Subject: Tender for classroom gear-shift motor car kits

Dear design office,

Our education authority supplies technology lessons in state schools. We want a small motor car kit with a hand gear shift, which pupils of ten and up build themselves. It should show what a gearbox trades between speed and pull. We will order 5,000 kits a year. Bids are ranked mainly on price, so this must be a cheap product.

The car needs three forward speeds, each at least five times slower than the one above, so that nobody needs a stopwatch. Pupils must be able to see the drive working and count out every ratio. Top gear should reach at least 0.5 m/s on a level floor, and bottom gear should stay under 0.05 m/s. Changing gear with the car standing is enough. Steering is not needed.

Pupils will push the car against walls and hold its wheels. In the two slower gears the wheels should spin against a wall before the motor stalls. A held wheel must not break anything in any gear.

Schools stock AA cells. The car should run at 4.5 V and about 0.9 W, for 5 hours on a set, and the cells must be changeable without dismantling the car. Schools also own 2 mm shafts and building strips with holes at 5 mm pitch, which pupils should be able to add to the car.

The finished car must fit a storage tray of 200 x 120 x 90 mm, with the gear shift in any position, and weigh no more than 250 g with cells. It is used indoors, in dry rooms. It must meet EN 71-1.

Teachers can help with the harder steps; the rest should need only small hand tools. Schools keep kits for years, so broken parts must be replaceable singly.

Regards,
Procurement, Technology Education

## Design

## What the classroom asks of the drive

Steps of at least 5:1 mean a spread of 25:1 or more between top and bottom gear. That rules the gearbox.

At 200 g, the most the floor can resist is 0.2 kg x 9.81 x 0.5 friction x 22.5 mm wheel radius = 0.022 N m, with all four wheels gripping. The two slower gears must exceed this at the axle. A held wheel is the worst case: in bottom gear the motor could break teeth.

0.9 W at 4.5 V is 0.2 A, which suits a brushed motor of size 130. I take 3,400 rpm at 0.75 mN m, and 1.5 mN m at stall.

## Getting 5:1 between speeds

| Option | Sized at the 5:1 limit | Verdict |
|---|---|---|
| Three change pairs on two shafts | 10/50, 30/30 and 50/10 teeth; wheels 26 mm across; the top pair speeds up, so 8.7:1 overall needs 44:1 elsewhere | Works, but needs four more steps and a larger gearbox |
| Belt on stepped pulleys | 6 and 30 mm pulleys, the last on the axle; about 0.5 N of belt pull x 15 mm = 7.5 mN m | Slips below 22 mN m; no teeth to count |
| Chain of double gears, every wheel used | 2.8:1 steps, alternate wheels reversed | Step too small |
| Same chain, every second wheel used | 2.8 x 2.8 = 7.84:1, all one way | Chosen |

Five identical double gears, of 28 and 10 teeth, sit alternately on two shafts 9.625 mm apart. One gear slides along the three wheels of the second shaft. It stays in mesh with a long pinion, which drives a 28-tooth gear on the front axle.

Every wheel in the chain turns at its own speed, so all of them run loose and the two shafts stand still.

## Motor along the car

A crosswise motor would need only spur gears. Its body and tail take 27 mm, however. Left of the gearbox they crowd the lever and its gate; right of it they reach 55 mm from the centreline, past the wheels. So the motor lies lengthwise, and its 9-tooth pinion turns a 28-tooth crown gear.

The battery box sits behind it, crosswise, about 2 mm from the motor bracket.

## What each gear delivers

I assume 0.86 efficiency per mesh, with five, seven and nine meshes in use.

| Gear | Ratio | Axle at 3,400 rpm | Car speed | Axle torque at motor stall |
|---|---|---|---|---|
| High | 8.7 | 390 rpm | 0.92 m/s | 0.006 N m |
| Second | 68 | 50 rpm | 0.12 m/s | 0.035 N m |
| Low | 535 | 6.4 rpm | 0.015 m/s | 0.2 N m, not reached |

Low gear needs a fuse. The axle gear grips the plain axle over only 1.8 mm: 35 MPa fit pressure x 11.3 mm² x 0.2 friction x 1 mm = 0.08 N m. I allow 0.05 to 0.1 N m for scatter. At 0.1 N m the low wheel's teeth carry about 22 N. I estimate that they hold until 0.14 N m at the axle, which is still to be tested.

## Shifting without a clash

- The speed wheels are 1.8 mm wide and 3.9 mm apart. The sliding gear is 3.8 mm wide, so it leaves one wheel 0.1 mm before it meets the next. The moulding scatter of both gears has still to be set against that.
- The lever's slots are 5.3 mm apart. The long pinion is 13 mm long, so the end speeds engage 3.1 of the sliding gear's 3.8 mm.
- The lever's eye runs between two collars on the sliding shaft. Its 2 mm rod lies in a 2.3 mm slot of a nylon comb, the gate, whose fingers end in round lips 1.9 mm apart. The rod snaps in past them, and lifting it 25 degrees frees it. A magnet could hold it too, but two swallowed can pinch the gut.
- Collars meet the gearbox plates 5.5 mm either side of the middle.

## Frame, bearings and rear drive

Two rails, 150 x 10 x 10 mm, carry holes both ways at 5 mm pitch. The cross holes are 2.15 mm at their narrowest and take the schools' 2 mm shafts; they also serve as axle bearings. Each carries about 0.5 N of the car's weight, and the axle rubs at 0.04 m/s in high gear. That is little for steel on ABS, but wear over years of lessons is not shown and needs a running test.

Two 2 mm plates, 30 mm apart, hold the gearbox. The right one is screwed to the rail. The input and lay shafts are pressed into it and locate the left plate. The front axle runs in the rails and the right plate, and passes clear through the left plate, which would otherwise be a fourth bearing to line up.

A 1.2 mm rubber belt takes drive to the rear axle. Stretched from 260 to 289 mm, it pulls roughly 0.25 N a strand, so it passes at most 0.5 N x 7.8 mm = 4 mN m. That helps, but it is not full four-wheel drive.

## Pieces and how they are made

At 5,000 kits, the shaped plastic parts repay moulds. Flat parts are cut from sheet and need none, except the gate, as a laser would not hold its lips to size.

| Pieces | Material | Process and what it asks |
|---|---|---|
| Rails, motor bracket | ABS | Moulded; slides form the rails' upright holes |
| Wheels | PP | Moulded; parted at the spokes' outer face |
| Collars, connectors, pulleys, gate | PA6 | Moulded; pulley in a split cavity |
| Motor pinion, long pinion | PA6 | Moulded from one end; teeth drafted 0.5 degrees |
| Crown, double, sliding and axle gears | Acetal | Moulded; runs well on steel |
| Gearbox plates | ABS sheet | Laser cut; shaft holes reamed in one jig |
| Deck | Acrylic sheet | Laser cut; its two locating holes drilled |
| Shafts, axles, lever rod | Steel C45, nickelled | Wire, pointed; shoulder upset on the input shaft |
| Sleeve on the lay shaft | Stainless 304 | Sawn tube |

Bought: motor, battery box with switch, fuse and leads, cells, belt, nylon spacers and posts, screws and tapes.

The bracket stands 0.2 mm clear of the deck, so its screws squeeze two vee ribs on to the motor. The motor pinion's tips clear the crown gear's disc by 0.4 mm, or 0.25 mm with the gear's end play taken up. Motor and gearbox meet through deck and rail, so a fitted screw hole in the deck and the bracket's two dowels set that distance.

## Wiring

It is one series loop: cells, red lead, motor, black lead, switch, fuse. The leads arch through the air to the motor's tags.

The fuse is for shorts. It is a resettable chip on the box's minus contact, which carries 1.1 A and trips at 2.2 A. With fresh cells of about 0.3 ohm each and 0.1 ohm in the fuse, a short between the leads would draw 4.5 V / 1.0 ohm = 4.5 A. Worn cells may stay below 2.2 A, and how warm they then get has to be tested. In running, the fuse costs under 1% of the speed.

A stalled motor takes only 0.4 A, so it can still overheat. It needs a cut-out worked by heat, as a fuse that carries 0.4 A x 0.022 / 0.035 = 0.25 A for wheels spinning in second may not trip at the 0.4 A of a stall. The cut-out's trip temperature and its place on the motor have to be worked out with a stalled motor, and it will cost some speed.

## Building and repairing it

1. Press the pinion on the motor, and screw motor, bracket, posts and gate to the deck.
2. Screw the spacers to the right plate, and the plate to its rail.
3. Thread both gear rows, bring them together sideways and press their shafts into the plate. The sliding gear, long pinion and axle gear are pressed on beforehand against depth stops, with the teacher's help.
4. Stand the other shafts in place, lead the left plate over them, screw it on and press on the outer collars.
5. Add lever, second rail and rear axle, then slide the deck in from behind and press the lever back until it snaps into the gate.
6. Add collars, pulleys, belt and wheels, then the battery box; the teacher solders the two leads.

For new cells the box pulls off its hook-and-loop tape and turns over on its leads; one screw holds the lid.

## Check against the brief

| Target | Verdict |
|---|---|
| Three speeds, steps of 5:1 or more | Met in the gearing, 7.84:1, but not on the floor at 0.14 N drag, as load slows the motor most in high gear: 7.84 x 3,400 / 6,200 rpm in second = 4.3:1. More reduction in all three gears must ease that load, at some cost in top speed; teeth and shaft places to be worked out, car speeds to be tested |
| Visible, countable drive | Met: open gearbox |
| Shows speed traded for pull | To be tested: a hand on a wheel should feel 0.006, 0.035 and 0.05 to 0.1 N m, from high gear to low |
| Top gear 0.5 m/s | To be tested: 0.92 m/s if drag stays under 0.14 N |
| Bottom gear under 0.05 m/s | Met: 0.03 m/s even at 6,800 rpm unloaded |
| Wheels spin before stall, two slower gears | To be tested: 0.035 N m in second and the slip seat in low, against 0.022 |
| Held wheel breaks nothing | To be tested: motor stalls in high and second; axle gear slips in low |
| 4.5 V, 0.9 W | 4.5 V met by three cells of 1.5 V; power to be tested: 0.9 W in high gear at 0.14 N drag, 1.1 W with wheels spinning in second, 1.8 W at stall |
| 5 hours | To be tested: needs 1.0 Ah; alkaline AA cells give about 2 Ah |
| Cell change | Met: the box lifts off its tape and one screw opens it; the car stays whole |
| 2 mm shafts, 5 mm pitch | Met at the free rail holes behind the gearbox, 2.15 mm wide and 5 mm apart |
| Tray 200 x 120 x 90 mm | Met: 180 long with the lever level, pointing forward, 103 wide over the leads, 78 high with it upright |
| 250 g | Met: about 200 g, estimated |
| EN 71-1 | To be tested: the kit has no loose magnet to swallow, as the gate's lips hold the lever; the rest is untried |
| Built by pupils of ten with small hand tools | To be tested: press fits may need a vice |
| Single-part repair | To be tested: each piece can be renewed, a gear only after opening the gearbox, but press fits loosen with refitting; the motor's leads need soldering |
| Gear change at a standstill | To be tested: a wheel may need rocking to line up the teeth |
| Dry rooms | Met: plastics, plated, blackened and stainless steel |
| Cheap | Not costed: moulds for 13 pieces, bought parts and packing must be priced at 5,000 kits a year before we bid |

The weak spots come from my own choices, and stay open. The gate's lips hold the lever by only 0.05 mm a side, so with wear a knock may free it; their grip has to be tested. The slip seat relaxes with age, to an estimated 0.04 N m. Against a wall in high gear, or with a wheel held in high or second, the motor stalls, and only the switch protects it until the cut-out is added. With no synchronisers, pupils must switch off to change gear, and may have to rock a wheel.

## Unprotected motor, short top step

The model that follows still has no cut-out on the motor, and 8.7:1 in high gear. Both changes hold up its release: the first for the children's safety, the second for the 5:1 step.

design.py (build123d, millimetres) builds the pieces and their assembly, and ends with product, the parts list, where each made piece names the folder of its shop programs. Its other words: bodies: what moves as one, the first standing still; joins: how the copies of a body hold; joints: a tree, each at 0 in the pose drawn; after: joints that move first; holds_by: the pair that keeps a setting, or hand, or load; stops: copies that meet at the end of a range; loops: pins that close a linkage; couples: gears, screws, belts and cables; rolls: how it runs on the floor; cables: drawn only; order: each copy with the way it comes from, and how far; show: about six seconds of the product at work; along: threaded on before the wire is fixed; in_place: wound, tied or threaded where it sits; yearly: how many are made in a year; spec: the ratings, loads, sizes and flows of such a product; turn: leaves its place by turning; drives: what moves each axis; tolerances: datums, sizes and fits that matter, by piece. Part 1 of 2:

FILE: design.py
"""Three-speed gear-shift motor car kit. x points forward, y to the car's left, z up."""

from functools import cache
from math import acos, asin, atan2, cos, degrees, dist, pi, radians, sin, sqrt, tan

from build123d import *


# ---- Shafts and their fits
SHAFT_D = 2
PRESS_BORE = 1.95  # of gears, wheels, pulleys and sockets
COLLAR_BORE = 1.9  # on the plain shaft, where a collar can be set
RUN_BORE, REAMED_BORE, RAIL_BORE = 2.1, 2.07, 2.15  # bearings in gears and eye, in the plates and in the rails
FIXED_BORE, DOWEL_BORE = 1.97, 2.03  # the input and lay shafts are pressed into the right plate, and dowel the left one
RIGHT_LEAD, LEFT_LEAD = 0.3, 0.5  # countersinks at the shaft holes, on the plates' inner faces
AXLE_PASSAGE = 2.6  # in the left plate: the front axle runs in the rails and the right plate
BORE_LEAD, BORE_FLARE = 0.3, 0.18  # depth and width of the lead-in at a bore's mouth
SHAFT_CHAMFER = 0.3
SHAFT_L, SLIDING_SHAFT_L, AXLE_L, LEVER_L = 40, 60, 100, 40
SHOULDER_D, SHOULDER_L = 3, 0.6  # on the input shaft, inside the crown gear's ring of teeth
SLEEVE_D, SLEEVE_WALL, SLEEVE_L = 3, 0.4, 7  # on the lay shaft, between its gears and their collar
END_PLAY = 0.2  # of a collar against a plate or rail
ROW_PLAY = 0.15  # of a row of three loose gears; its collar is pressed up to a shim of this thickness
DRAFT, LEAST_DRAFT, TOOTH_DRAFT, SHUT_OFF_DRAFT = 1, 0.6, 0.5, 3

# ---- Rails
RAIL_L, RAIL_W = 150, 10
RAIL_Y = 33
HOLE_PITCH, RAIL_HOLES, RAIL_LEAD = 5, 29, 0.45
RAIL_PILOT_D, PILOT_D = 1.75, 1.8  # in rails and bracket, for 2.3 tapping screws
MARK_D, MARK_DEPTH, MARK_PITCH, MARKS, MARK_OFFSET, MARK_STAGGER = 2.4, 0.1, 25, 6, 2.7, 5  # ejector marks

# ---- Wheels, pulleys, belt, collars
WHEEL_D, RIM_BORE, RIM_W, RIM_EDGE = 45, 35, 3.5, 0.4
HUB_D, HUB_L = 6, 4.5
SPOKES, SPOKE_T = 6, 2
SPOKE_ROOT, SPOKE_WAIST, SPOKE_TIP = (4.6, 1.8), (11, 1.8), 2.7  # (radius, half width); half width at the rim
AXLE_X, AXLE_Z = 60, WHEEL_D / 2
AXLE_END = -52.5  # y of the right end
PULLEY_D, PULLEY_W, PULLEY_LIP = 17, 3.6, 0.7
GROOVE_D, GROOVE_FLOOR = 14.4, 0.8
DISH_D, DISH_DEPTH = 12.6, 1.1
PULLEY_HUB_D, PULLEY_HUB_L, PULLEY_HUB_TAPER = 5, 2.1, 0.1
BELT_D = 1.2
COLLAR_D, COLLAR_L, COLLAR_EDGE = 5, 2.5, 0.25

# ---- Deck
SHEET = 2
DECK_L, DECK_W, DECK_X, DECK_CORNER = 76, 2 * RAIL_Y + RAIL_W, -15, 2
DECK_SCREW_PITCH = 60
TAPPING_D, TAPPING_HOLE = 2.3, 2.5
FITTED_HOLE = 2.35  # for the front right screw, which sets deck and motor to the gearbox's rail
DOWEL_HOLE, DOWEL_SLOT = 2.05, (3.2, 2.1)  # for the motor bracket's two dowels
PLATE_SCREW_D, PLATE_SCREW_HOLE = 2.6, 2.8  # these go into the rail's axle holes
FITTED_PLATE_HOLE = 2.65  # for the front one, which sets the plate's axle bearing in line with the rail's
M3, M3_HOLE = 3, 3.2
RAIL_TOP = AXLE_Z + RAIL_W / 2
DECK_TOP = RAIL_TOP + SHEET

# ---- Gears: module 0.5, 20 degrees
# The motor's pinion turns the crown gear. Five double gears follow, turn about on the lay shaft and the input shaft,
# each 2.8 times slower than the last. All six run loose, and these two shafts stand still.
# The sliding gear takes its drive from one of the lay shaft's three wheels and hands it on through the long pinion
# to the axle: 8.7 : 1 in the left slot, 68 : 1 in the middle, 535 : 1 in the right.
MODULE, PRESSURE_ANGLE = 0.5, 20
THINNING, ROOT_FILLET = 0.04, 0.15  # of each tooth
PROFILE_SHIFT, UNSHIFTED_TEETH = 0.25, 17  # in modules, on gears of fewer teeth than this
WHEEL_TEETH, STEP_TEETH, SLIDING_TEETH, PINION_TEETH = 28, 10, 16, 9
GEAR_FACE, GEAR_L, GEAR_NOSE_D, GEAR_NOSE_L = 1.8, 5.7, 3.5, 0.5
AXLE_GEAR_FACE, AXLE_HUB_D = 3, 4
SLIP_SEAT_L = 1.8  # all that the axle gear grips of the plain axle, so that it slips before the teeth give
SLIDING_FACE, TOOTH_LEAD = 3.8, 0.3
RECESS_D, RECESS_DEPTH = 5.6, 0.5  # in the sliding gear's right face
MOTOR_PINION_L = 10  # pressed on flush with the shaft's end
PINION_L = 13
CROWN_DISC, CROWN_TOOTH_H, CROWN_RING, CROWN_CLEARANCE = 1.2, 1.2, 0.8, 0.4
CROWN_ROOT, CROWN_TIP = (0.47, 0.73), (0.17, 0.11)  # half thickness of a tooth at its inner and outer end
SHIFT = 5.3  # from one speed to the next, and the pitch of the gate's slots: enough to cover each wheel's face
STROKE = SHIFT + END_PLAY  # each way, until a collar meets a plate

# ---- Motor, size 130, and its bracket
MOTOR_D, MOTOR_FLATS, MOTOR_L = 20.2, 15.2, 25
CAN_L, CAN_WALL, CAP_EDGE = 21.5, 0.6, 0.8
BOSS_D, BOSS_L = 6.15, 1.6
TAIL_D, TAIL_L = 10, 2.1
MOTOR_SHAFT_OUT, MOTOR_SHAFT_IN = 11.8, 26
ROTOR_D, STACK_FROM, STACK_L = 12.6, 6, 8
COMMUTATOR_D, COMMUTATOR_FROM, COMMUTATOR_L = 3.4, 19.5, 4.2
POLE_W, SHOE_T, COIL_T, COIL_FROM, COIL_TO = 1.8, 1, 1.3, 2.3, 4.7
AIR_GAP, FERRITE_L, FERRITE_ARC = 0.4, 12, 120
BUSH_D, BUSH_L, BUSH_BORE = 5, 1.7, 2.05
BRUSH_T, BRUSH_W, CAP_WALL = 0.2, 1.6, 1.2
TAG_Y, TAG_AT, TAG_H = 6, 22.8, 3.6
MOTOR_X, MOTOR_Y, MOTOR_Z = 18.4, -3.8, DECK_TOP + MOTOR_FLATS / 2
BRACKET_FRONT, BRACKET_REAR, BRACKET_W, BRACKET_WALL = 0.4, -27.6, 24.2, 1.8  # at its foot, from the motor's front face
BRACKET_GAP, ROOF_GAP = 0.2, 0.15  # under flanges and roof, so that the screws draw the ribs on to the motor
RIBS_X, RIB_T = (-4, -17), 1.2  # two vees of 90 degrees under the roof, which centre the can
STOP_T, STOP_H, STOP_GAP = 1, 5, 16.6  # two lips at the foot, ahead of the can's corners
DOWELS_X, DOWEL_Y, DOWEL_D, DOWEL_L = (-2, -22), -12.4, 2, 2.2  # under the right flange
FLANGE_X, FLANGE_L, FLANGE_W, FLANGE_T = -12.3, 25, 38.6, 2
FLANGE_HOLES, FLANGE_HOLE_Y = 4, 15.5
WINDOW_X, WINDOW_L, WINDOW_W = -10, 4.5, 19.8
NOTCH_X, NOTCH_L, EAR_GAP = -22.7, 5, 10.8
BRACKET_ROOM_W, BRACKET_ROOM_H = 20.8, MOTOR_FLATS - BRACKET_GAP + ROOF_GAP
BRACKET_H = BRACKET_ROOM_H + BRACKET_WALL


def mesh_radius(teeth):
    """The pitch radius with the profile shift: the teeth reach one module beyond it."""
    return MODULE * (teeth / 2 + (PROFILE_SHIFT if teeth < UNSHIFTED_TEETH else 0))


def centres(teeth_a, teeth_b):
    return mesh_radius(teeth_a) + mesh_radius(teeth_b)


def toward(point, distance, angle):
    return (point[0] + distance * cos(radians(angle)), point[1] + distance * sin(radians(angle)))


def bearing_of(point, other):
    return degrees(atan2(other[1] - point[1], other[0] - point[0]))


def between(a, to_a, b, to_b):
    """The place at these distances from a and b, on the left of the line from a to b."""
    span = dist(a, b)
    return toward(a, to_a, bearing_of(a, b) + degrees(acos((to_a**2 + span**2 - to_b**2) / (2 * to_a * span))))


# ---- Gearbox: places are (x, z)
SLIDING_ANGLE = -29
FRONT_AT, REAR_AT = (AXLE_X, AXLE_Z), (-AXLE_X, AXLE_Z)
INPUT_AT = (32.3, MOTOR_Z)
LAY_AT = toward(INPUT_AT, centres(WHEEL_TEETH, STEP_TEETH), 0)
SLIDING_AT = toward(LAY_AT, centres(WHEEL_TEETH, SLIDING_TEETH), SLIDING_ANGLE)
PINION_AT = between(SLIDING_AT, centres(SLIDING_TEETH, PINION_TEETH), FRONT_AT, centres(PINION_TEETH, WHEEL_TEETH))
SPACERS_AT = [(62.5, 37.3), (30, 14.3)]
PLATE_SCREWS_AT = [(70, AXLE_Z), (30, AXLE_Z)]
PLATE_REAR, PLATE_FRONT, PLATE_H, PLATE_CORNER = 23.2, 67.4, 25, 1.5
PLATE_BOTTOM = AXLE_Z - RAIL_W / 2
LUG_R, FOOT_CORNER = 4, 3
STANDOFF_AF, SPACER_L, POST_L, STANDOFF_THREAD = 5.5, 30, 15, 7
RIGHT_OUT = -RAIL_Y + RAIL_W / 2  # y of the plates' faces
RIGHT_IN = RIGHT_OUT + SHEET
LEFT_IN = RIGHT_IN + SPACER_L
LEFT_OUT = LEFT_IN + SHEET
# Each row of gears stands on the right plate, the input row on a collar. These are the y of the wheels' left faces.
LOW_Y, SECOND_Y, HIGH_Y = (RIGHT_IN + k * GEAR_L for k in (1, 2, 3))
SECOND_IDLER_Y, FIRST_IDLER_Y = LOW_Y + COLLAR_L, SECOND_Y + COLLAR_L
CROWN_Y = MOTOR_Y - mesh_radius(PINION_TEETH) - MODULE - CROWN_CLEARANCE  # the roots of its teeth clear the pinion's tips
CROWN_L = CROWN_Y - FIRST_IDLER_Y
MIDDLE_Y = SECOND_Y - GEAR_FACE / 2
AXLE_GEAR_Y = -16.5
INPUT_END, LAY_END, SLIDING_END, PINION_END = -32, -33, -37.1, -31.2  # y of the shafts' right ends

# ---- Gate, lever
POST_X, POST_PITCH, POST_Y = 7.8, 15, 21.8
STEM_REAR, STEM_W = -4.5, 15.5
WING_REAR, WING_FRONT, WING_W = 19, 32.5, 30
FINGERS, FINGER_TIP, SLOT_W, GATE_CORNER = 4, 40.3, 2.3, 1.5
GATE_Z = DECK_TOP + POST_L
MOUTH_W, LIP_X = 1.9, 39.4  # between the fingers' round lips, which the rod snaps past
EYE_D, EYE_L, EYE_EDGE = 5, 5, 0.1
SOCKET_D, SOCKET_REACH, SOCKET_FLOOR = 4.7, 7.5, 1.8
EYE_PLAY = 0.1
GATE_Y = LEFT_OUT + STROKE + COLLAR_L + EYE_PLAY + EYE_L / 2  # the middle slot
LEVER_ANGLE = 44  # above level, leaning back
SLOT_END = SLIDING_AT[0] - (GATE_Z + SHEET - SLIDING_AT[1]) / tan(radians(LEVER_ANGLE)) - SHAFT_D / 2 / sin(radians(LEVER_ANGLE))  # the rod lies on its upper edge
KNOB_TURN = 10

# ---- Battery box for three LR6 (AA) cells, lying lid down
BOX_L, BOX_W, BOX_H, BOX_WALL = 48, 69, 17.5, 1.3
BOX_ROUND, BOX_END_ROUND, LID_H = 4, 1, 4.2
BOX_X, BOX_Y = -35, -0.5
TAPE_L, TAPE_W, TAPE_T, TAPE_X, TAPE_Y = 38, 10, 2.3, -33.5, (-16, 21)  # hook-and-loop tape, closed
CELL_D, CELL_L, CELL_PITCH, DIVIDER_T = 14.3, 50.3, 15.15, 0.7
PARTITION_Y, PARTITION_T = -23, 1
CONTACT_T, CONTACT_W, CONTACT_NUB = 0.3, 10, 0.5
FUSE, FUSE_DROP = (3.2, 4.4, 0.8), 2.25  # in the partition's way to the minus contact, below the cell's middle
SPRING_WIRE, SPRING_FOOT_D, SPRING_TIP_D, SPRING_TURNS = 0.5, 8, 4, 4  # free length 9
SWITCH_X, SWITCH_Y, SWITCH_THROW, KNOB_W, KNOB_H = -11.7, -28.8, 3.2, 3, 2.7
SWITCH_PLATE, SWITCH_BODY, SWITCH_PEGS, PEG_D, SLIDER_DEPTH = (18.5, 5.5, 0.4), (11, 5.5, 5), 15, 2, 2
LID_SCREW_D, LID_SCREW_L, LID_BOSS_D = 2, 6, 4.4
TONGUE_W, TONGUE_H, TONGUE_PITCH = 5, 2, 23
GUIDE_W, GUIDE_T, GUIDE_H = 5.5, 1, 2
KEEPER_W, KEEPER_T, KEEPER_PITCH = 0.6, 0.7, 11  # ribs on the left end wall, beside each contact
SYMBOL_Y, SYMBOL_L, SYMBOL_W, SYMBOL_NUB = 4.5, 19, 5, 2  # the outline of a cell and its poles, raised under the roof
SIGN_PITCH, SIGN_D, SYMBOL_LINE, SYMBOL_H = 26, 3.6, 0.3, 0.15
LEAD_POST_X, LEAD_POST_D, LEAD_POST_H, LEAD_NOTCH = 10.5, 3.4, 6, 4.5
OUTLET_X, OUTLET_Z, OUTLET_W, OUTLET_H, LEAD_D = 16, 14.2, 3.6, 2, 1.1
BOX_Z = DECK_TOP + TAPE_T
ROOF_Z = BOX_H - BOX_WALL
CELL_END = BOX_W / 2 - BOX_WALL  # inside of the left end wall
SPRING_L = CELL_END - PARTITION_Y - 2 * CONTACT_T - CONTACT_NUB - CELL_L

UP = (Align.CENTER, Align.CENTER, Align.MIN)
DOWN = (Align.CENTER, Align.CENTER, Align.MAX)


# ======== Shared features

@cache
def gear_outline(teeth, turn=0, thinning=THINNING):
    """Involute teeth, radial below the base circle and rounded at the root; a tooth's middle lies at the angle turn."""
    pitch_r = MODULE * teeth / 2
    base_r = pitch_r * cos(radians(PRESSURE_ANGLE))
    tip_r, root_r = mesh_radius(teeth) + MODULE, mesh_radius(teeth) - 1.25 * MODULE
    start_r = max(base_r, root_r)
    thickness = pi * MODULE / 2 + 2 * (mesh_radius(teeth) - pitch_r) * tan(radians(PRESSURE_ANGLE)) - thinning

    def half_angle(r):
        roll, at_pitch = acos(min(base_r / r, 1)), radians(PRESSURE_ANGLE)
        return degrees(thickness / (2 * pitch_r) + tan(at_pitch) - at_pitch - tan(roll) + roll)

    def flank(r, side):
        return toward((0, 0), r, side * half_angle(r))

    sunk_r = root_r - MODULE / 5
    with BuildSketch(mode=Mode.PRIVATE) as tooth:
        with BuildLine():
            for side in (-1, 1):
                ThreePointArc(*[flank(r, side) for r in (start_r, (start_r + tip_r) / 2, tip_r)])
            ThreePointArc(flank(tip_r, -1), (tip_r, 0), flank(tip_r, 1))
            Polyline(flank(start_r, -1), flank(sunk_r, -1), flank(sunk_r, 1), flank(start_r, 1))
        make_face()
    with BuildSketch() as outline:
        with PolarLocations(0, teeth, start_angle=turn):
            add(tooth.sketch)
        Circle(root_r)
        fillet(outline.vertices().filter_by(lambda corner: Vector(corner).length < root_r + ROOT_FILLET / 2), ROOT_FILLET)
    return outline.sketch


def bore(d, z0, z1):
    """A through bore along Z with a lead-in at both mouths, to be subtracted."""
    r = d / 2
    with BuildPart() as tool:
        with BuildSketch(Plane.XZ):
            Polygon((0, z0), (r + BORE_FLARE, z0), (r, z0 + BORE_LEAD), (r, z1 - BORE_LEAD), (r + BORE_FLARE, z1), (0, z1), align=None)
        revolve(axis=Axis.Z)
    return tool.part


def corners_near(sketch, *points):
    return [sketch.vertices().sort_by_distance((*point, 0))[0] for point in points]


# ======== Frame

def core_pin(d):
    """Half of a hole through the rail: d at the middle, widening by its draft toward the face."""
    with BuildPart() as pin:
        Cone(d / 2, d / 2 + RAIL_W / 2 * tan(radians(LEAST_DRAFT)), RAIL_W / 2, align=UP)
    return pin.part


def make_rail():
    """Lies along X. The axle holes run along Z, the screw holes along Y, and they cross."""
    half, end = RAIL_W / 2, RAIL_L / 2
    lean = half * tan(radians(DRAFT))
    with BuildPart(mode=Mode.PRIVATE) as crossing:
        for turn, d in ((0, RAIL_BORE), (180, RAIL_BORE), (90, RAIL_PILOT_D), (-90, RAIL_PILOT_D)):
            add(core_pin(d), rotation=(turn, 0, 0))
    with BuildPart() as rail:
        with BuildSketch(Plane.XZ):
            Polygon((-end, 0), (lean - end, -half), (end - lean, -half), (end, 0), (end - lean, half), (lean - end, half), align=None)
        extrude(amount=half, both=True)
        with GridLocations(HOLE_PITCH, 0, RAIL_HOLES, 1):
            add(crossing.part, mode=Mode.SUBTRACT)
        with Locations(Pos(0, 0, half), Rot(180, 0, 0) * Pos(0, 0, half)):
            with GridLocations(2 * AXLE_X, 0, 2, 1):  # lead-ins for the axles
                Cone(SHAFT_D / 2, SHAFT_D / 2 + RAIL_LEAD, RAIL_LEAD, align=DOWN, mode=Mode.SUBTRACT)
        with BuildSketch(Plane.XY.offset(-half)):
            with Locations((-MARK_STAGGER, MARK_OFFSET), (0, -MARK_OFFSET)):
                with GridLocations(MARK_PITCH, 0, MARKS, 1):
                    Circle(MARK_D / 2)
        extrude(amount=MARK_DEPTH, mode=Mode.SUBTRACT)
    return rail.part


DECK_SCREWS = [(DECK_X + i * DECK_SCREW_PITCH / 2, j * RAIL_Y) for j in (-1, 1) for i in (1, -1)]
# These go up through the deck, cut their thread in the thin flanges and stand out above them.
BRACKET_SCREWS = [(MOTOR_X + FLANGE_X + i * HOLE_PITCH, MOTOR_Y + j * FLANGE_HOLE_Y) for j in (-1, 1) for i in (1.5, -0.5)]
DOWELS = [(MOTOR_X + x, MOTOR_Y + DOWEL_Y) for x in DOWELS_X]
POSTS = [(POST_X + i * POST_PITCH / 2, POST_Y) for i in (1, -1)]


def make_deck():
    with BuildPart() as deck:
        with BuildSketch():
            with Locations((DECK_X, 0)):
                RectangleRounded(DECK_L, DECK_W, DECK_CORNER)
            with Locations(DOWELS[1]):
                SlotOverall(*DOWEL_SLOT, mode=Mode.SUBTRACT)
        extrude(amount=SHEET)
        with Locations(DOWELS[0]):
            Hole(DOWEL_HOLE / 2)
        with Locations(DECK_SCREWS[0]):
            Hole(FITTED_HOLE / 2)
        with Locations(*DECK_SCREWS[1:], *BRACKET_SCREWS):
            Hole(TAPPING_HOLE / 2)
        with Locations(*POSTS):
            Hole(M3_HOLE / 2)
    return deck.part


# (diameter, places) of the shaft holes, and of the fitted hole that sets them on the rail
RIGHT_BORES = [(FIXED_BORE, [INPUT_AT, LAY_AT]), (REAMED_BORE, [SLIDING_AT, PINION_AT, FRONT_AT]), (FITTED_PLATE_HOLE, PLATE_SCREWS_AT[:1])]
LEFT_BORES = [(DOWEL_BORE, [INPUT_AT, LAY_AT]), (REAMED_BORE, [SLIDING_AT, PINION_AT]), (AXLE_PASSAGE, [FRONT_AT])]


def plate_outline(with_foot):
    """A gearbox plate in the car's x and z, with a lug for the lower spacer."""
    top, (lug_x, lug_z) = PLATE_BOTTOM + PLATE_H, SPACERS_AT[1]
    with BuildSketch() as outline:
        with Locations((PLATE_REAR, PLATE_BOTTOM)):
            Rectangle(PLATE_FRONT - PLATE_REAR, PLATE_H, align=Align.MIN)
        with Locations((lug_x, lug_z)):
            Circle(LUG_R)
            Rectangle(2 * LUG_R, PLATE_BOTTOM - lug_z, align=(Align.CENTER, Align.MIN))
        if with_foot:
            with Locations((PLATE_FRONT, PLATE_BOTTOM)):
                Rectangle(RAIL_L / 2 - PLATE_FRONT, RAIL_W, align=Align.MIN)
            fillet(corners_near(outline, (RAIL_L / 2, PLATE_BOTTOM)), FOOT_CORNER)
            fillet(corners_near(outline, (RAIL_L / 2, RAIL_TOP), (PLATE_FRONT, RAIL_TOP)), PLATE_CORNER)
        else:
            fillet(corners_near(outline, (PLATE_FRONT, PLATE_BOTTOM)), PLATE_CORNER)
        fillet(corners_near(outline, (PLATE_REAR, top), (PLATE_FRONT, top), (lug_x + LUG_R, PLATE_BOTTOM)), PLATE_CORNER)
        fillet(corners_near(outline, (PLATE_REAR, PLATE_BOTTOM), (lug_x - LUG_R, PLATE_BOTTOM)), SHEET / 2)
    return outline.sketch


def make_right_plate():
    """The inner face lies on z = 0."""
    with BuildPart() as plate:
        extrude(plate_outline(with_foot=True), amount=SHEET)
        for d, places in RIGHT_BORES:
            with Locations(*[Pos(*at) * Rot(180, 0, 0) for at in places]):
                CounterSinkHole(d / 2, d / 2 + RIGHT_LEAD, counter_sink_angle=90)
        with Locations(*SPACERS_AT):
            Hole(M3_HOLE / 2)
        with Locations(PLATE_SCREWS_AT[1]):
            Hole(PLATE_SCREW_HOLE / 2)
    return plate.part


def make_left_plate():
    """The outer face lies on z = 0."""
    with BuildPart() as plate:
        extrude(plate_outline(with_foot=False), amount=SHEET)
        for d, places in LEFT_BORES:
            with Locations(*[Pos(*at, SHEET) for at in places]):
                CounterSinkHole(d / 2, d / 2 + LEFT_LEAD, counter_sink_angle=90)
        with Locations(*SPACERS_AT):
            Hole(M3_HOLE / 2)
    return plate.part


def make_gate():
    """A comb of four fingers; its three slots are the three speeds, and the lips at their mouths hold the lever's rod."""
    finger_w = SHIFT - SLOT_W
    wing_right = GATE_Y - (FINGERS - 1) * SHIFT / 2 - finger_w / 2
    wing_left, comb_left = wing_right + WING_W, 2 * GATE_Y - wing_right
    stem = [POST_Y - STEM_W / 2, POST_Y + STEM_W / 2]
    with BuildPart() as gate:
        with BuildSketch() as outline:
            with Locations((STEM_REAR, stem[0])):
                Rectangle(WING_REAR - STEM_REAR, STEM_W, align=Align.MIN)
            with Locations((WING_REAR, wing_right)):
                Rectangle(WING_FRONT - WING_REAR, WING_W, align=Align.MIN)
                Rectangle(SLOT_END + SLOT_W - WING_REAR, comb_left - wing_right, align=Align.MIN)
            with Locations(((SLOT_END + FINGER_TIP) / 2, GATE_Y)):
                with GridLocations(0, SHIFT, 1, FINGERS):
                    SlotOverall(FINGER_TIP - SLOT_END, finger_w)
                with GridLocations(0, SHIFT, 1, FINGERS - 1):
                    SlotOverall(FINGER_TIP - SLOT_END, SLOT_W, mode=Mode.SUBTRACT)
            with Locations((LIP_X, GATE_Y)):
                with GridLocations(0, SHIFT, 1, FINGERS):
                    Circle((SHIFT - MOUTH_W) / 2)
            fillet(corners_near(outline, *[(STEM_REAR, y) for y in stem], (WING_REAR, wing_right), (WING_REAR, wing_left), (WING_FRONT, wing_left)), GATE_CORNER)
            fillet(corners_near(outline, *[(WING_REAR, y) for y in stem], (WING_FRONT, comb_left)), SHEET / 2)
        extrude(amount=SHEET)
        with Locations(*POSTS):
            Hole(M3_HOLE / 2)
    return gate.part


def saddle(rear, width, height):
    """A block up to the bracket's front, whose ends lean in far enough for the mould's halves to shut on them."""
    end_lean, side_lean = (height * tan(radians(angle)) for angle in (SHUT_OFF_DRAFT, LEAST_DRAFT))
    with BuildPart() as block:
        for z, ends, sides in ((0, 0, 0), (height, end_lean, side_lean)):
            with BuildSketch(Plane.XY.offset(z)):
                with Locations(((rear + BRACKET_FRONT) / 2, 0)):
                    Rectangle(BRACKET_FRONT - rear - 2 * ends, width - 2 * sides)
        loft(ruled=True)
    return block.part


def bracket_room():
    """The room for a size 130 motor under the saddle, open at the front."""
    return saddle(BRACKET_REAR + BRACKET_WALL, BRACKET_ROOM_W, BRACKET_ROOM_H)


def make_motor_bracket():
    """A saddle clamp with two flanges. The origin lies level with their undersides, under the motor's front face."""
    wall, roof = BRACKET_ROOM_W / 2, BRACKET_ROOM_H
    apex = MOTOR_FLATS / 2 - BRACKET_GAP + MOTOR_D / sqrt(2)  # of the vee that touches the can
    with BuildPart() as bracket:
        with BuildSketch():
            with Locations((FLANGE_X, 0)):
                Rectangle(FLANGE_L, FLANGE_W)
        extrude(amount=FLANGE_T, taper=DRAFT)
        add(saddle(BRACKET_REAR, BRACKET_W, BRACKET_H))
        with BuildSketch():
            with Locations((BRACKET_FRONT, 0)):
                Rectangle(2 * STOP_T, BRACKET_W - STOP_T)
                Rectangle(2 * STOP_T, STOP_GAP, mode=Mode.SUBTRACT)
        extrude(amount=STOP_H, taper=LEAST_DRAFT)
        add(bracket_room(), mode=Mode.SUBTRACT)
        with BuildSketch(*[Plane.YZ.offset(x) for x in RIBS_X]):
            Polygon((wall, apex - wall), (wall, roof), (apex - roof, roof), align=None)
            mirror(about=Plane.YZ)
        extrude(amount=RIB_T / 2, both=True)
        with BuildSketch(Plane.XY.offset(BRACKET_H)):
            with Locations((WINDOW_X, 0)):
                Rectangle(WINDOW_L, WINDOW_W)
            with Locations((NOTCH_X, 0)):
                Rectangle(NOTCH_L, WINDOW_W)  # for the motor's tags
        extrude(amount=-BRACKET_WALL, taper=DRAFT, mode=Mode.SUBTRACT)
        with BuildSketch(Plane.XY.offset(BRACKET_H)):
            with Locations((BRACKET_REAR, 0)):
                Rectangle(4 * BRACKET_WALL, EAR_GAP)  # for the motor's rear bearing
        extrude(amount=-BRACKET_H, taper=LEAST_DRAFT, mode=Mode.SUBTRACT)
        with Locations((FLANGE_X, 0)):
            with GridLocations(HOLE_PITCH, 2 * FLANGE_HOLE_Y, FLANGE_HOLES, 2):
                Hole(PILOT_D / 2)
        with Locations(*[(x, DOWEL_Y) for x in DOWELS_X]):
            Cylinder(DOWEL_D / 2, DOWEL_L, align=DOWN)
        chamfer(bracket.edges().group_by(Axis.Z)[0], SHAFT_CHAMFER)
    return bracket.part


# ======== Running gear

def make_wheel():
    """The inner face lies on z = 0."""
    outer, inner = WHEEL_D / 2, RIM_BORE / 2
    lean = SPOKE_T * tan(radians(DRAFT))
    half = 180 / SPOKES
    tip = toward((0, 0), inner, degrees(SPOKE_TIP / inner))
    with BuildPart() as wheel:
        with BuildSketch(Plane.XZ) as section:
            Polygon((0, 0), (outer - lean, 0), (outer, SPOKE_T), (outer - lean, RIM_W), (inner + lean, RIM_W), (inner, SPOKE_T),
                    (HUB_D / 2, SPOKE_T), (HUB_D / 2 - 2 * lean, HUB_L), (0, HUB_L), align=None)
            fillet(corners_near(section, (outer, 0), (outer, RIM_W), (inner, RIM_W), (HUB_D / 2, HUB_L)), RIM_EDGE)
        revolve(axis=Axis.Z)
        with BuildSketch(mode=Mode.PRIVATE) as window:
            with BuildLine():
                side = ThreePointArc(SPOKE_ROOT, SPOKE_WAIST, tip)
                other = mirror(side, about=Plane.XZ.rotated((0, 0, half)))
                ThreePointArc(side @ 1, toward((0, 0), inner, half), other @ 1)
                ThreePointArc(side @ 0, toward((0, 0), SPOKE_ROOT[0], half), other @ 0)
            make_face()
        with BuildSketch():
            with PolarLocations(0, SPOKES):
                add(window.sketch)
        extrude(amount=SPOKE_T, mode=Mode.SUBTRACT)
        add(bore(PRESS_BORE, 0, HUB_L), mode=Mode.SUBTRACT)
    return wheel.part


def make_pulley():
    """Dished on both sides; the hub stands out toward the rail, below z = 0."""
    outer, floor, dish, hub = PULLEY_D / 2, GROOVE_D / 2, DISH_D / 2, PULLEY_HUB_D / 2
    middle, slope = PULLEY_W / 2, DISH_DEPTH / 2
    with BuildPart() as pulley:
        with BuildSketch(Plane.XZ):
            Polygon((0, -PULLEY_HUB_L), (hub - PULLEY_HUB_TAPER, -PULLEY_HUB_L), (hub, DISH_DEPTH), (dish - slope, DISH_DEPTH), (dish + slope, 0), (outer, 0),
                    (outer, PULLEY_LIP), (floor, middle - GROOVE_FLOOR / 2), (floor, middle + GROOVE_FLOOR / 2), (outer, PULLEY_W - PULLEY_LIP),
                    (outer, PULLEY_W), (dish + slope, PULLEY_W), (dish - slope, PULLEY_W - DISH_DEPTH), (hub, PULLEY_W - DISH_DEPTH),
                    (hub - PULLEY_HUB_TAPER, PULLEY_W), (0, PULLEY_W), align=None)
        revolve(axis=Axis.Z)
        add(bore(PRESS_BORE, -PULLEY_HUB_L, PULLEY_W), mode=Mode.SUBTRACT)
    return pulley.part


def make_belt():
    """As stretched over both pulleys; its free loop is a tenth shorter."""
    r = (GROOVE_D + BELT_D) / 2
    with BuildPart() as belt:
        with BuildLine():
            Line((0, r), (AXLE_X, r))
            ThreePointArc((AXLE_X, r), (AXLE_X + r, 0), (AXLE_X, -r))
            Line((AXLE_X, -r), (-AXLE_X, -r))
            ThreePointArc((-AXLE_X, -r), (-AXLE_X - r, 0), (-AXLE_X, r))
            Line((-AXLE_X, r), (0, r))
        with BuildSketch(Plane.YZ):
            with Locations((r, 0)):
                Circle(BELT_D / 2)
        sweep()
    return belt.part


def make_collar():
    with BuildPart() as collar:
        Cylinder(COLLAR_D / 2, COLLAR_L, align=UP)
        fillet(collar.edges().filter_by(GeomType.CIRCLE), COLLAR_EDGE)
        add(bore(COLLAR_BORE, 0, COLLAR_L), mode=Mode.SUBTRACT)
    return collar.part


def rod(length):
    with BuildPart() as part:
        Cylinder(SHAFT_D / 2, length, align=UP)
        chamfer(part.edges().filter_by(GeomType.CIRCLE), SHAFT_CHAMFER)
    return part.part


def make_shaft():
    return rod(SHAFT_L)


SHOULDER_AT = CROWN_Y + ROW_PLAY - INPUT_END  # from the input shaft's right end


def make_input_shaft():
    """Its shoulder keeps the crown gear from riding into the motor's pinion."""
    with BuildPart() as shaft:
        add(rod(SHAFT_L))
        with Locations((0, 0, SHOULDER_AT)):
            Cylinder(SHOULDER_D / 2, SHOULDER_L, align=UP)
    return shaft.part


def make_sleeve():
    with BuildPart() as sleeve:
        Cylinder(SLEEVE_D / 2, SLEEVE_L, align=UP)
        Hole(SLEEVE_D / 2 - SLEEVE_WALL)
    return sleeve.part


def make_sliding_shaft():
    return rod(SLIDING_SHAFT_L)


def make_axle():
    return rod(AXLE_L)


def make_lever_rod():
    return rod(LEVER_L)


# ======== Gears and lever

def make_loose_gear():
    """28 teeth with 10 on their back; a gap of the wheel and a tooth of the pinion lie on X."""
    with BuildPart() as gear:
        extrude(gear_outline(WHEEL_TEETH, 180 / WHEEL_TEETH), amount=GEAR_FACE)
        extrude(gear_outline(STEP_TEETH), amount=GEAR_L - GEAR_NOSE_L)
        Cylinder(GEAR_NOSE_D / 2, GEAR_L, align=UP)
        add(bore(RUN_BORE, 0, GEAR_L), mode=Mode.SUBTRACT)
    return gear.part


RELIEF_L = GEAR_L - BORE_LEAD - SLIP_SEAT_L


def make_tight_gear():
    """The axle gear. Only the far end of its slim hub grips the axle; the rest of the bore guides it."""
    with BuildPart() as gear:
        extrude(gear_outline(WHEEL_TEETH, 180 / WHEEL_TEETH), amount=AXLE_GEAR_FACE)
        Cylinder(AXLE_HUB_D / 2, GEAR_L, align=UP)
        add(bore(PRESS_BORE, 0, GEAR_L), mode=Mode.SUBTRACT)
        with BuildSketch(Plane.XZ):
            Polygon((0, 0), (RUN_BORE / 2 + BORE_FLARE, 0), (RUN_BORE / 2, BORE_LEAD), (RUN_BORE / 2, RELIEF_L - BORE_LEAD),
                    (PRESS_BORE / 2, RELIEF_L), (0, RELIEF_L), align=None)
        revolve(axis=Axis.Z, mode=Mode.SUBTRACT)
    return gear.part


def make_crown_gear():
    """A disc on z = 0 with 28 face teeth below it and 10 spur teeth on its back."""
    outer = mesh_radius(WHEEL_TEETH) + MODULE
    with BuildPart(mode=Mode.PRIVATE) as tooth:
        for r, root, tip in zip((outer - CROWN_RING, outer), CROWN_ROOT, CROWN_TIP):
            with BuildSketch(Plane.YZ.offset(r)):
                Polygon((-root, 0), (-tip, -CROWN_TOOTH_H), (tip, -CROWN_TOOTH_H), (root, 0), align=None)
        loft(ruled=True)
    with BuildPart() as gear:
        Cylinder(outer + MODULE / 5, CROWN_DISC, align=UP)
        with PolarLocations(0, WHEEL_TEETH, start_angle=180 / WHEEL_TEETH):
            add(tooth.part)
        extrude(gear_outline(STEP_TEETH), amount=CROWN_L - GEAR_NOSE_L)
        Cylinder(GEAR_NOSE_D / 2, CROWN_L, align=UP)
        add(bore(RUN_BORE, 0, CROWN_L), mode=Mode.SUBTRACT)
    return gear.part


def make_sliding_gear():
    """Narrower than the gap between two speed wheels; the teeth are bevelled at both ends, to slide into mesh."""
    root = mesh_radius(SLIDING_TEETH) - MODULE
    with BuildPart() as gear:
        extrude(gear_outline(SLIDING_TEETH), amount=SLIDING_FACE)
        with BuildSketch(Plane.XZ):
            for z, way in ((0, 1), (SLIDING_FACE, -1)):
                Polygon((root, z), (root + 4 * MODULE, z), (root + 4 * MODULE, z + way * 2 * TOOTH_LEAD), align=None)
        revolve(axis=Axis.Z, mode=Mode.SUBTRACT)
        with Locations((0, 0, SLIDING_FACE)):
            Cylinder(RECESS_D / 2, RECESS_DEPTH, align=DOWN, mode=Mode.SUBTRACT)
        add(bore(PRESS_BORE, 0, SLIDING_FACE - RECESS_DEPTH), mode=Mode.SUBTRACT)
    return gear.part


def pinion(length):
    """Full teeth on z = 0; the draft that lets them leave one cavity also gives the backlash."""
    with BuildPart() as part:
        with BuildSketch():
            add(gear_outline(PINION_TEETH, thinning=0))
        with BuildSketch(Plane.XY.offset(length)):
            add(gear_outline(PINION_TEETH, thinning=0))
            offset(amount=-length * tan(radians(TOOTH_DRAFT)), kind=Kind.INTERSECTION)
        loft(ruled=True)
        add(bore(PRESS_BORE, 0, length), mode=Mode.SUBTRACT)
    return part.part


def make_motor_pinion():
    return pinion(MOTOR_PINION_L)


def make_long_pinion():
    return pinion(PINION_L)


def make_connector():
    """An eye along Z that runs on a shaft, and a socket along X that grips the lever's rod."""
    with BuildPart() as connector:
        Cylinder(EYE_D / 2, EYE_L)
        fillet(connector.edges().filter_by(GeomType.CIRCLE), EYE_EDGE)
        with BuildSketch(Plane.YZ):
            Circle(SOCKET_D / 2)
        extrude(amount=SOCKET_REACH)
        with BuildSketch():
            Polygon((SOCKET_FLOOR, 0), (SOCKET_REACH, 0), (SOCKET_REACH, PRESS_BORE / 2 + BORE_FLARE),
                    (SOCKET_REACH - BORE_LEAD, PRESS_BORE / 2), (SOCKET_FLOOR, PRESS_BORE / 2), align=None)
        revolve(axis=Axis.X, mode=Mode.SUBTRACT)
        add(bore(RUN_BORE, -EYE_L / 2, EYE_L / 2), mode=Mode.SUBTRACT)
    return connector.part


# ======== Bought: fasteners, tapes

def pan_screw(d, length, head_d, head_h, point):
    """Cross-recessed pan head on z = 0, shank toward -Z, with a point of that length."""
    r, rim = d / 2, 0.42 * head_h
    with BuildPart() as screw:
        with BuildSketch(Plane.XZ):
            with BuildLine():
                Polyline((0.3 * head_d, head_h), (0, head_h), (0, -length), (max(r - point * 0.6, r / 5), -length), (r, point - length), (r, 0), (head_d / 2, 0), (head_d / 2, rim))
                TangentArc((head_d / 2, rim), (0.3 * head_d, head_h), tangent=(0, 1))
            make_face()
        revolve(axis=Axis.Z)
        for turn in (0, 90):
            with BuildSketch(Plane.XZ.rotated((0, 0, turn))):
                Polygon((-0.28 * head_d, head_h), (-0.08 * head_d, rim / 2), (0.08 * head_d, rim / 2), (0.28 * head_d, head_h), align=None)
            extrude(amount=0.06 * head_d, both=True, mode=Mode.SUBTRACT)
    return screw.part


def make_tapping_screw():
    return pan_screw(TAPPING_D, length=8, head_d=4.4, head_h=1.9, point=1.8)


def make_plate_screw():
    return pan_screw(PLATE_SCREW_D, length=8, head_d=4.9, head_h=2.1, point=2.1)


def make_black_screw():
    return pan_screw(M3, length=8, head_d=5.6, head_h=2.4, point=0.4)  # ISO 7045 M3 x 8


def standoff(length):
    with BuildPart() as part:
        with BuildSketch():
            RegularPolygon(STANDOFF_AF / 2, 6, major_radius=False)
        extrude(amount=length)
        with Locations((0, 0, 0), (0, 0, length - STANDOFF_THREAD)):
            Cylinder(M3 / 2, STANDOFF_THREAD, align=UP, mode=Mode.SUBTRACT)
    return part.part


def make_spacer():
    return standoff(SPACER_L)


def make_post():
    return standoff(POST_L)


def make_box_tape():
    with BuildPart() as tape:
        Box(TAPE_L, TAPE_W, TAPE_T, align=UP)
    return tape.part


# ======== Bought: the motor. Its shaft points along +Z from the front face; +Y is up in the car.

def motor_section(inset=0):
    with BuildSketch() as section:
        Circle(MOTOR_D / 2 - inset)
        Rectangle(MOTOR_D, MOTOR_FLATS - 2 * inset, mode=Mode.INTERSECT)
    return section.sketch


def make_motor_can():
    with BuildPart() as can:
        extrude(motor_section(), amount=-CAN_L)
        fillet(can.edges().group_by(Axis.Z)[-1], CAN_WALL)
        Cylinder(BOSS_D / 2, BOSS_L, align=UP)
        fillet(can.edges().group_by(Axis.Z)[-1], CAN_WALL / 2)
        extrude(Plane.XY.offset(-CAN_WALL) * motor_section(CAN_WALL), amount=-CAN_L, mode=Mode.SUBTRACT)
        with Locations((0, 0, -CAN_WALL)):
            Cylinder(BUSH_D / 2, BUSH_L, align=UP, mode=Mode.SUBTRACT)
        Hole(SHAFT_D * 0.7)
    return can.part


def make_motor_bush():
    with BuildPart() as bush:
        Cylinder(BUSH_D / 2, BUSH_L, align=UP)
        Hole(BUSH_BORE / 2)
    return bush.part


def make_motor_magnet():  # a ferrite arc
    with BuildPart() as magnet:
        with BuildSketch(Plane.XY.offset(-STACK_FROM - STACK_L / 2)):
            add(motor_section(CAN_WALL))
            Circle(ROTOR_D / 2 + AIR_GAP, mode=Mode.SUBTRACT)
            Polygon((0, 0), *[toward((0, 0), 2 * MOTOR_D, side * FERRITE_ARC / 2) for side in (-1, 1)], align=None, mode=Mode.INTERSECT)
        extrude(amount=FERRITE_L / 2, both=True)
    return magnet.part


def brush_outline():
    """A leaf that lies on the commutator, runs out to the side and stands up as a solder tag."""
    x, shelf = COMMUTATOR_D / 2, MOTOR_FLATS / 2 - 2.4
    with BuildSketch() as outline:
        Polygon((x, -1.5), (x + BRUSH_T, -1.5), (x + BRUSH_T, shelf - BRUSH_T), (TAG_Y + BRUSH_T, shelf - BRUSH_T), (TAG_Y + BRUSH_T, MOTOR_FLATS / 2 + TAG_H),
                (TAG_Y, MOTOR_FLATS / 2 + TAG_H), (TAG_Y, shelf), (x, shelf), align=None)
    return outline.sketch


def make_motor_brush():
    with BuildPart() as brush:
        extrude(brush_outline(), amount=BRUSH_W / 2, both=True)
        with Locations(Plane.YZ * Pos(MOTOR_FLATS / 2 + TAG_H - 1, 0, TAG_Y)):
            Cylinder(BRUSH_W / 4, 4 * BRUSH_T, mode=Mode.SUBTRACT)
    return brush.part


def make_motor_end_cap():
    with BuildPart() as cap:
        extrude(Plane.XY.offset(-CAN_L) * motor_section(), amount=CAN_L - MOTOR_L)
        fillet(cap.edges().group_by(Axis.Z)[0], CAP_EDGE)
        extrude(Plane.XY.offset(-CAN_L) * motor_section(CAN_WALL), amount=CAP_WALL)
        with Locations((0, 0, -MOTOR_L)):
            Cylinder(TAIL_D / 2, TAIL_L, align=DOWN)
        with Locations((0, MOTOR_FLATS / 2 - CAP_WALL, -MOTOR_L)):
            Box(2 * TAG_Y + 2, 2 * CAP_WALL, MOTOR_L - CAN_L, align=(Align.CENTER, Align.MIN, Align.MIN))  # holds the tags
        extrude(Plane.XY.offset(CAP_WALL - MOTOR_L) * motor_section(CAN_WALL + CAP_WALL), amount=MOTOR_L - CAN_L, mode=Mode.SUBTRACT)
        with Locations((0, 0, CAP_WALL - MOTOR_L)):
            Cylinder(BUSH_BORE / 2, CAP_WALL + TAIL_L - 0.8, align=DOWN, mode=Mode.SUBTRACT)
        with Locations(Pos(0, 0, -TAG_AT), Pos(0, 0, -TAG_AT) * Rot(0, 180, 0)):
            add(make_motor_brush(), mode=Mode.SUBTRACT)
    return cap.part


def make_motor_rotor():
    """Shaft, three-pole lamination stack, thrust sleeve and three-segment commutator."""
    with BuildPart() as rotor:
        with Locations((0, 0, -MOTOR_SHAFT_IN)):
            add(rod(MOTOR_SHAFT_IN + MOTOR_SHAFT_OUT))
        with BuildSketch(Plane.XY.offset(-STACK_FROM)):
            Circle(ROTOR_D / 2)
            Circle(ROTOR_D / 2 - SHOE_T, mode=Mode.SUBTRACT)
            with PolarLocations(ROTOR_D / 2, 3, start_angle=60):
                Rectangle(4 * SHOE_T, POLE_W, mode=Mode.SUBTRACT)
            with PolarLocations(0, 3):
                Rectangle(ROTOR_D / 2 - SHOE_T / 2, POLE_W, align=(Align.MIN, Align.CENTER))
            Circle(SHAFT_D)
        extrude(amount=-STACK_L)
        with Locations((0, 0, -STACK_FROM)):
            Cylinder(COMMUTATOR_D / 2, STACK_FROM - CAN_WALL - EYE_PLAY, align=UP)
        with BuildSketch(Plane.XY.offset(-COMMUTATOR_FROM)):
            Circle(COMMUTATOR_D / 2)
            with PolarLocations(COMMUTATOR_D / 2, 3, start_angle=30):
                Rectangle(0.6, 0.2, mode=Mode.SUBTRACT)
        extrude(amount=-COMMUTATOR_L)
        with Locations((0, 0, -COMMUTATOR_FROM)):
            Cylinder(COMMUTATOR_D * 0.8, 1, align=UP)
    return rotor.part


def make_motor_coil():  # wound round one pole
    with BuildPart() as coil:
        with BuildSketch(Plane.YZ.offset(COIL_FROM)):
            with Locations((0, -STACK_FROM - STACK_L / 2)):
                RectangleRounded(POLE_W + 2 * COIL_T, STACK_L + 3 * COIL_T, COIL_T * 1.5)
                Rectangle(POLE_W, STACK_L, mode=Mode.SUBTRACT)
        extrude(amount=COIL_TO - COIL_FROM)
    return coil.part


# ======== Bought: the battery box. Its origin is the middle of the lid's underside.

@cache
def box_body(inset=0):
    with BuildPart() as body:
        with BuildSketch(Plane.XZ):
            with Locations((0, BOX_H / 2)):
                RectangleRounded(BOX_L - 2 * inset, BOX_H - 2 * inset, BOX_ROUND - inset)
        extrude(amount=BOX_W / 2 - inset, both=True)
        if not inset:
            fillet(body.edges().filter_by(Plane.XZ), BOX_END_ROUND)
    return body.part


def lid_side():
    """All that belongs to the lid: what lies below the joint, and two tongues in each end wall."""
    with BuildPart() as side:
        Box(2 * BOX_L, 2 * BOX_W, 2 * LID_H)
        with Locations((0, 0, LID_H)):
            with GridLocations(TONGUE_PITCH, BOX_W, 2, 2):
                Box(TONGUE_W, 2 * BOX_WALL, TONGUE_H, align=UP)
    return side.part


def cell_symbol():
    """The outline of a cell between a plus and a minus sign; plus lies toward +Y."""
    with BuildSketch() as symbol:
        for inset, mode in ((0, Mode.ADD), (2 * SYMBOL_LINE, Mode.SUBTRACT)):
            with Locations((0, -SYMBOL_NUB / 2)):
                Rectangle(SYMBOL_W - inset, SYMBOL_L - SYMBOL_NUB - inset, mode=mode)
            Rectangle(SYMBOL_NUB - inset, SYMBOL_L - inset, mode=mode)
            with GridLocations(0, SIGN_PITCH, 1, 2):
                Circle((SIGN_D - inset) / 2, mode=mode)
        with GridLocations(0, SIGN_PITCH, 1, 2):
            Rectangle(SIGN_D / 2, SYMBOL_LINE)
        with Locations((0, SIGN_PITCH / 2)):
            Rectangle(SYMBOL_LINE, SIGN_D / 2)
    return symbol.sketch


def make_box_case():
    room_l = CELL_END - PARTITION_Y
    with BuildPart() as case:
        with Locations(*[(k * CELL_PITCH, CELL_END - KEEPER_T / 2, 0) for k in (-1, 0, 1)]):
            with GridLocations(KEEPER_PITCH, 0, 2, 1):
                Box(KEEPER_W, KEEPER_T, BOX_H, align=UP)
        with Locations((-CELL_PITCH / 2, CELL_END, BOX_H / 2)):
            Box(CELL_PITCH, 2 * CONTACT_T, CONTACT_W / 2, mode=Mode.SUBTRACT)  # way for the link
        with BuildSketch(Plane.XY.offset(ROOF_Z)):
            with Locations(*[Pos(k * CELL_PITCH, SYMBOL_Y) * Rot(0, 0, turn) for k, turn in ((-1, 0), (0, 180), (1, 0))]):
                add(cell_symbol())
        extrude(amount=-SYMBOL_H)
        with Locations((0, PARTITION_Y + room_l / 2, ROOF_Z)):
            with GridLocations(CELL_PITCH, 0, 2, 1):
                Box(DIVIDER_T, room_l, BOX_H / 3, align=DOWN)
            with GridLocations(CELL_PITCH, room_l - 2 * GUIDE_T - 2 * CONTACT_T, 2, 2):
                Box(GUIDE_W, GUIDE_T, GUIDE_H, align=DOWN)
        with Locations((0, PARTITION_Y - PARTITION_T / 2, 0)):
            Box(BOX_L, PARTITION_T, BOX_H, align=UP)
        with Locations((BOX_L / 2 - BOX_WALL, PARTITION_Y, ROOF_Z)):
            Box(2 * LEAD_NOTCH, 2 * PARTITION_T, 2 * LEAD_NOTCH, mode=Mode.SUBTRACT)  # way for the red lead
        with Locations((-CELL_PITCH, PARTITION_Y, 0)):
            Box(OUTLET_W, 2 * PARTITION_T, BOX_H / 2, align=UP, mode=Mode.SUBTRACT)  # way to the minus contact
        with Locations((0, SWITCH_Y, ROOF_Z)):
            Cylinder(LID_BOSS_D / 2, BOX_H, align=DOWN)
        with Locations((LEAD_POST_X, SWITCH_Y, ROOF_Z)):
            Cylinder(LEAD_POST_D / 2, LEAD_POST_H, align=DOWN)
        with Locations((SWITCH_X, SWITCH_Y, ROOF_Z)):
            with GridLocations(SWITCH_PEGS, 0, 2, 1):
                Cylinder(PEG_D / 2, BOX_WALL, align=DOWN)
        add(box_body(BOX_WALL), mode=Mode.INTERSECT)
        add(box_body() - box_body(BOX_WALL))
        add(lid_side(), mode=Mode.SUBTRACT)
        with Locations((0, SWITCH_Y, LID_H)):
            Cylinder(LID_SCREW_D / 2, LID_SCREW_L, align=UP, mode=Mode.SUBTRACT)
        with Locations((SWITCH_X, SWITCH_Y, BOX_H)):
            Box(KNOB_W + SWITCH_THROW, KNOB_W + 2 * END_PLAY, BOX_WALL, align=DOWN, mode=Mode.SUBTRACT)
        with BuildSketch(Plane.XZ.offset(BOX_W / 2)):  # the leads' outlet
            with Locations((OUTLET_X, OUTLET_Z)):
                SlotOverall(OUTLET_W, OUTLET_H)
        extrude(amount=-BOX_WALL, mode=Mode.SUBTRACT)
    return case.part

def make_box_lid():
    with BuildPart() as lid:
        add(box_body())
        add(box_body(BOX_WALL), mode=Mode.SUBTRACT)
        with Locations((0, SWITCH_Y, 0)):  # a well for the screw's head
            Cylinder((LID_BOSS_D + BOX_WALL) / 2, LID_H, align=UP)
            Cylinder(LID_BOSS_D / 2, LID_H - BOX_WALL, align=UP, mode=Mode.SUBTRACT)
            Hole((LID_SCREW_D + END_PLAY) / 2)
        add(lid_side(), mode=Mode.INTERSECT)
    return lid.part


def make_lid_screw():  # ISO 7045 M2 x 6
    return pan_screw(LID_SCREW_D, LID_SCREW_L, head_d=4, head_h=1.6, point=0.25)


def contact(cells, nub):
    """A plate behind one cell or two, facing +Z; the nub meets the plus pole of the cell at the origin."""
    with BuildPart() as plate:
        with BuildSketch():
            with Locations(((cells - 1) * CELL_PITCH / 2, 0)):
                RectangleRounded(CONTACT_W + (cells - 1) * CELL_PITCH, CONTACT_W / 3, 1)
            with Locations(*[(k * CELL_PITCH, 0) for k in range(cells)]):
                RectangleRounded(CONTACT_W, CONTACT_W - 1, 1)
        extrude(amount=CONTACT_T)
        if nub:
            with Locations((0, 0, CONTACT_T)):
                Cone(2.5, 2, CONTACT_NUB, align=UP)
    return plate.part


def make_plus_contact():
    return contact(1, nub=True)


def make_minus_contact():
    return contact(1, nub=False)


def make_fuse():
    """A bare chip with foil on both faces, soldered to the back of the minus contact."""
    with BuildPart() as fuse:
        Box(*FUSE, align=DOWN)
    return fuse.part


def make_link_contact():
    return contact(2, nub=True)


def make_cell_spring():
    """Conical, pressed from its free length of 9 to the room behind the cell."""
    rise = SPRING_L - SPRING_WIRE
    with BuildPart() as spring:
        with BuildLine():
            coil = Helix(rise / SPRING_TURNS, rise, SPRING_FOOT_D / 2, center=(0, 0, SPRING_WIRE / 2), cone_angle=-degrees(atan2((SPRING_FOOT_D - SPRING_TIP_D) / 2, rise)))
        with BuildSketch(Plane(coil @ 0, z_dir=coil % 0)):
            Circle(SPRING_WIRE / 2)
        sweep(is_frenet=True)
    return spring.part


def make_switch_body():
    """Hangs from the roof of the box at z = 0."""
    with BuildPart() as switch:
        Box(*SWITCH_PLATE, align=DOWN)
        Box(*SWITCH_BODY, align=DOWN)
        with GridLocations(SWITCH_PEGS, 0, 2, 1):
            Hole(PEG_D / 2)
        Box(KNOB_W + SWITCH_THROW, KNOB_W + EYE_PLAY, SLIDER_DEPTH, align=DOWN, mode=Mode.SUBTRACT)
        with Locations((0, 0, -SWITCH_BODY[2])):
            with GridLocations(SWITCH_THROW, 0, 3, 1):
                Box(0.4, 1.6, 2.5, align=DOWN)
    return switch.part


def make_switch_slider():
    with BuildPart() as slider:
        with Locations((0, 0, -SLIDER_DEPTH)):
            Box(KNOB_W, KNOB_W, SLIDER_DEPTH + BOX_WALL + KNOB_H, align=UP)
        with Locations((0, 0, BOX_WALL + KNOB_H)):
            with GridLocations(KNOB_W / 4, 0, 3, 1):
                Box(0.3, KNOB_W, 0.3, align=DOWN, mode=Mode.SUBTRACT)
    return slider.part


def make_cell():  # IEC LR6
    with BuildPart() as cell:
        Cylinder(CELL_D / 2, CELL_L - 1.2, align=UP)
        chamfer(cell.edges().filter_by(GeomType.CIRCLE), 0.4)
        Cylinder(2.55, CELL_L, align=UP)
    return cell.part


# ======== Places

def across(at, y, turn=0):
    """On a cross shaft at (x, z): the piece's +Z points to the car's right from y."""
    return Pos(at[0], y, at[1]) * Rot(90, 0, 0) * Rot(0, 0, turn)


def leftward(at, y, turn=0):
    return Pos(at[0], y, at[1]) * Rot(-90, 0, 0) * Rot(0, 0, -turn)


def meshing(turn, teeth, at, other_teeth, other_at):
    """The turn of the other gear at which its teeth lie in this one's gaps."""
    line = bearing_of(at, other_at)
    return line + 180 + 180 / other_teeth - (turn - line) * teeth / other_teeth


SLIDING_TURN = meshing(180 / WHEEL_TEETH, WHEEL_TEETH, LAY_AT, SLIDING_TEETH, SLIDING_AT)
PINION_TURN = meshing(SLIDING_TURN, SLIDING_TEETH, SLIDING_AT, PINION_TEETH, PINION_AT)
AXLE_GEAR_TURN = meshing(PINION_TURN, PINION_TEETH, PINION_AT, WHEEL_TEETH, FRONT_AT) - 180 / WHEEL_TEETH
SLEEVE_Y = HIGH_Y + ROW_PLAY
RAIL_OUT = RAIL_Y + RAIL_W / 2
PULLEY_Y = -RAIL_OUT - END_PLAY - COLLAR_L - PULLEY_HUB_L
# Straight knurls of 2.05 over the crests, from and to along the shaft; no other piece passes over them
SLIDING_SEATS = [(MIDDLE_Y - SLIDING_FACE / 2 + RECESS_DEPTH - SLIDING_END, MIDDLE_Y + SLIDING_FACE / 2 - SLIDING_END)]
LEVER_SEATS = [(0, SOCKET_REACH - SOCKET_FLOOR), (LEVER_L - SOCKET_REACH + SOCKET_FLOOR, LEVER_L)]
WHEEL_TURNS = {"front right": 0, "front left": 35, "rear right": 0, "rear left": 52}
LEVER = across(SLIDING_AT, GATE_Y, 180 - LEVER_ANGLE)
MOTOR = Location(Plane((MOTOR_X, MOTOR_Y, MOTOR_Z), x_dir=(0, 1, 0), z_dir=(1, 0, 0)))
BOX = Pos(BOX_X, BOX_Y, BOX_Z)
CELL_Z = BOX_H / 2
RIGHT_END = [BOX * leftward((k * CELL_PITCH, CELL_Z), PARTITION_Y) for k in (1, 0, -1)]  # front, middle and rear cell
LEFT_END = [BOX * across((k * CELL_PITCH, CELL_Z), CELL_END) for k in (1, 0, -1)]
SPRINGS = [RIGHT_END[0], LEFT_END[1], RIGHT_END[2]]
FLIP = Rot(180, 0, 0)

if __name__ == "__main__":
    rail, wheel, pulley, collar, shaft, axle = make_rail(), make_wheel(), make_pulley(), make_collar(), make_shaft(), make_axle()
    loose_gear, connector = make_loose_gear(), make_connector()
    tapping_screw, plate_screw, black_screw, spacer, post = make_tapping_screw(), make_plate_screw(), make_black_screw(), make_spacer(), make_post()
    motor_magnet, motor_brush, motor_coil = make_motor_magnet(), make_motor_brush(), make_motor_coil()
    box_tape, link_contact, cell_spring, cell = make_box_tape(), make_link_contact(), make_cell_spring(), make_cell()
    assembly = Compound(children=[
        Pos(0, 0, RAIL_TOP) * make_deck(),  # Deck-1
        *[across((0, AXLE_Z), y) * rail for y in (-RAIL_Y, RAIL_Y)],  # Rail
        *[Pos(x, y, DECK_TOP) * tapping_screw for x, y in DECK_SCREWS],  # Tapping screw
        Pos(MOTOR_X, MOTOR_Y, DECK_TOP + BRACKET_GAP) * make_motor_bracket(),  # Motor bracket-1
        *[Pos(x, y, RAIL_TOP) * FLIP * tapping_screw for x, y in BRACKET_SCREWS],  # Tapping screw
        MOTOR * make_motor_can(),  # Motor can-1
        MOTOR * make_motor_end_cap(),  # Motor end cap-1
        MOTOR * Pos(0, 0, -CAN_WALL) * make_motor_bush(),  # Motor bush-1
        *[MOTOR * Rot(0, 0, turn) * motor_magnet for turn in (0, 180)],  # Motor magnet
        *[MOTOR * Pos(0, 0, -TAG_AT) * Rot(0, turn, 0) * motor_brush for turn in (0, 180)],  # Motor brush
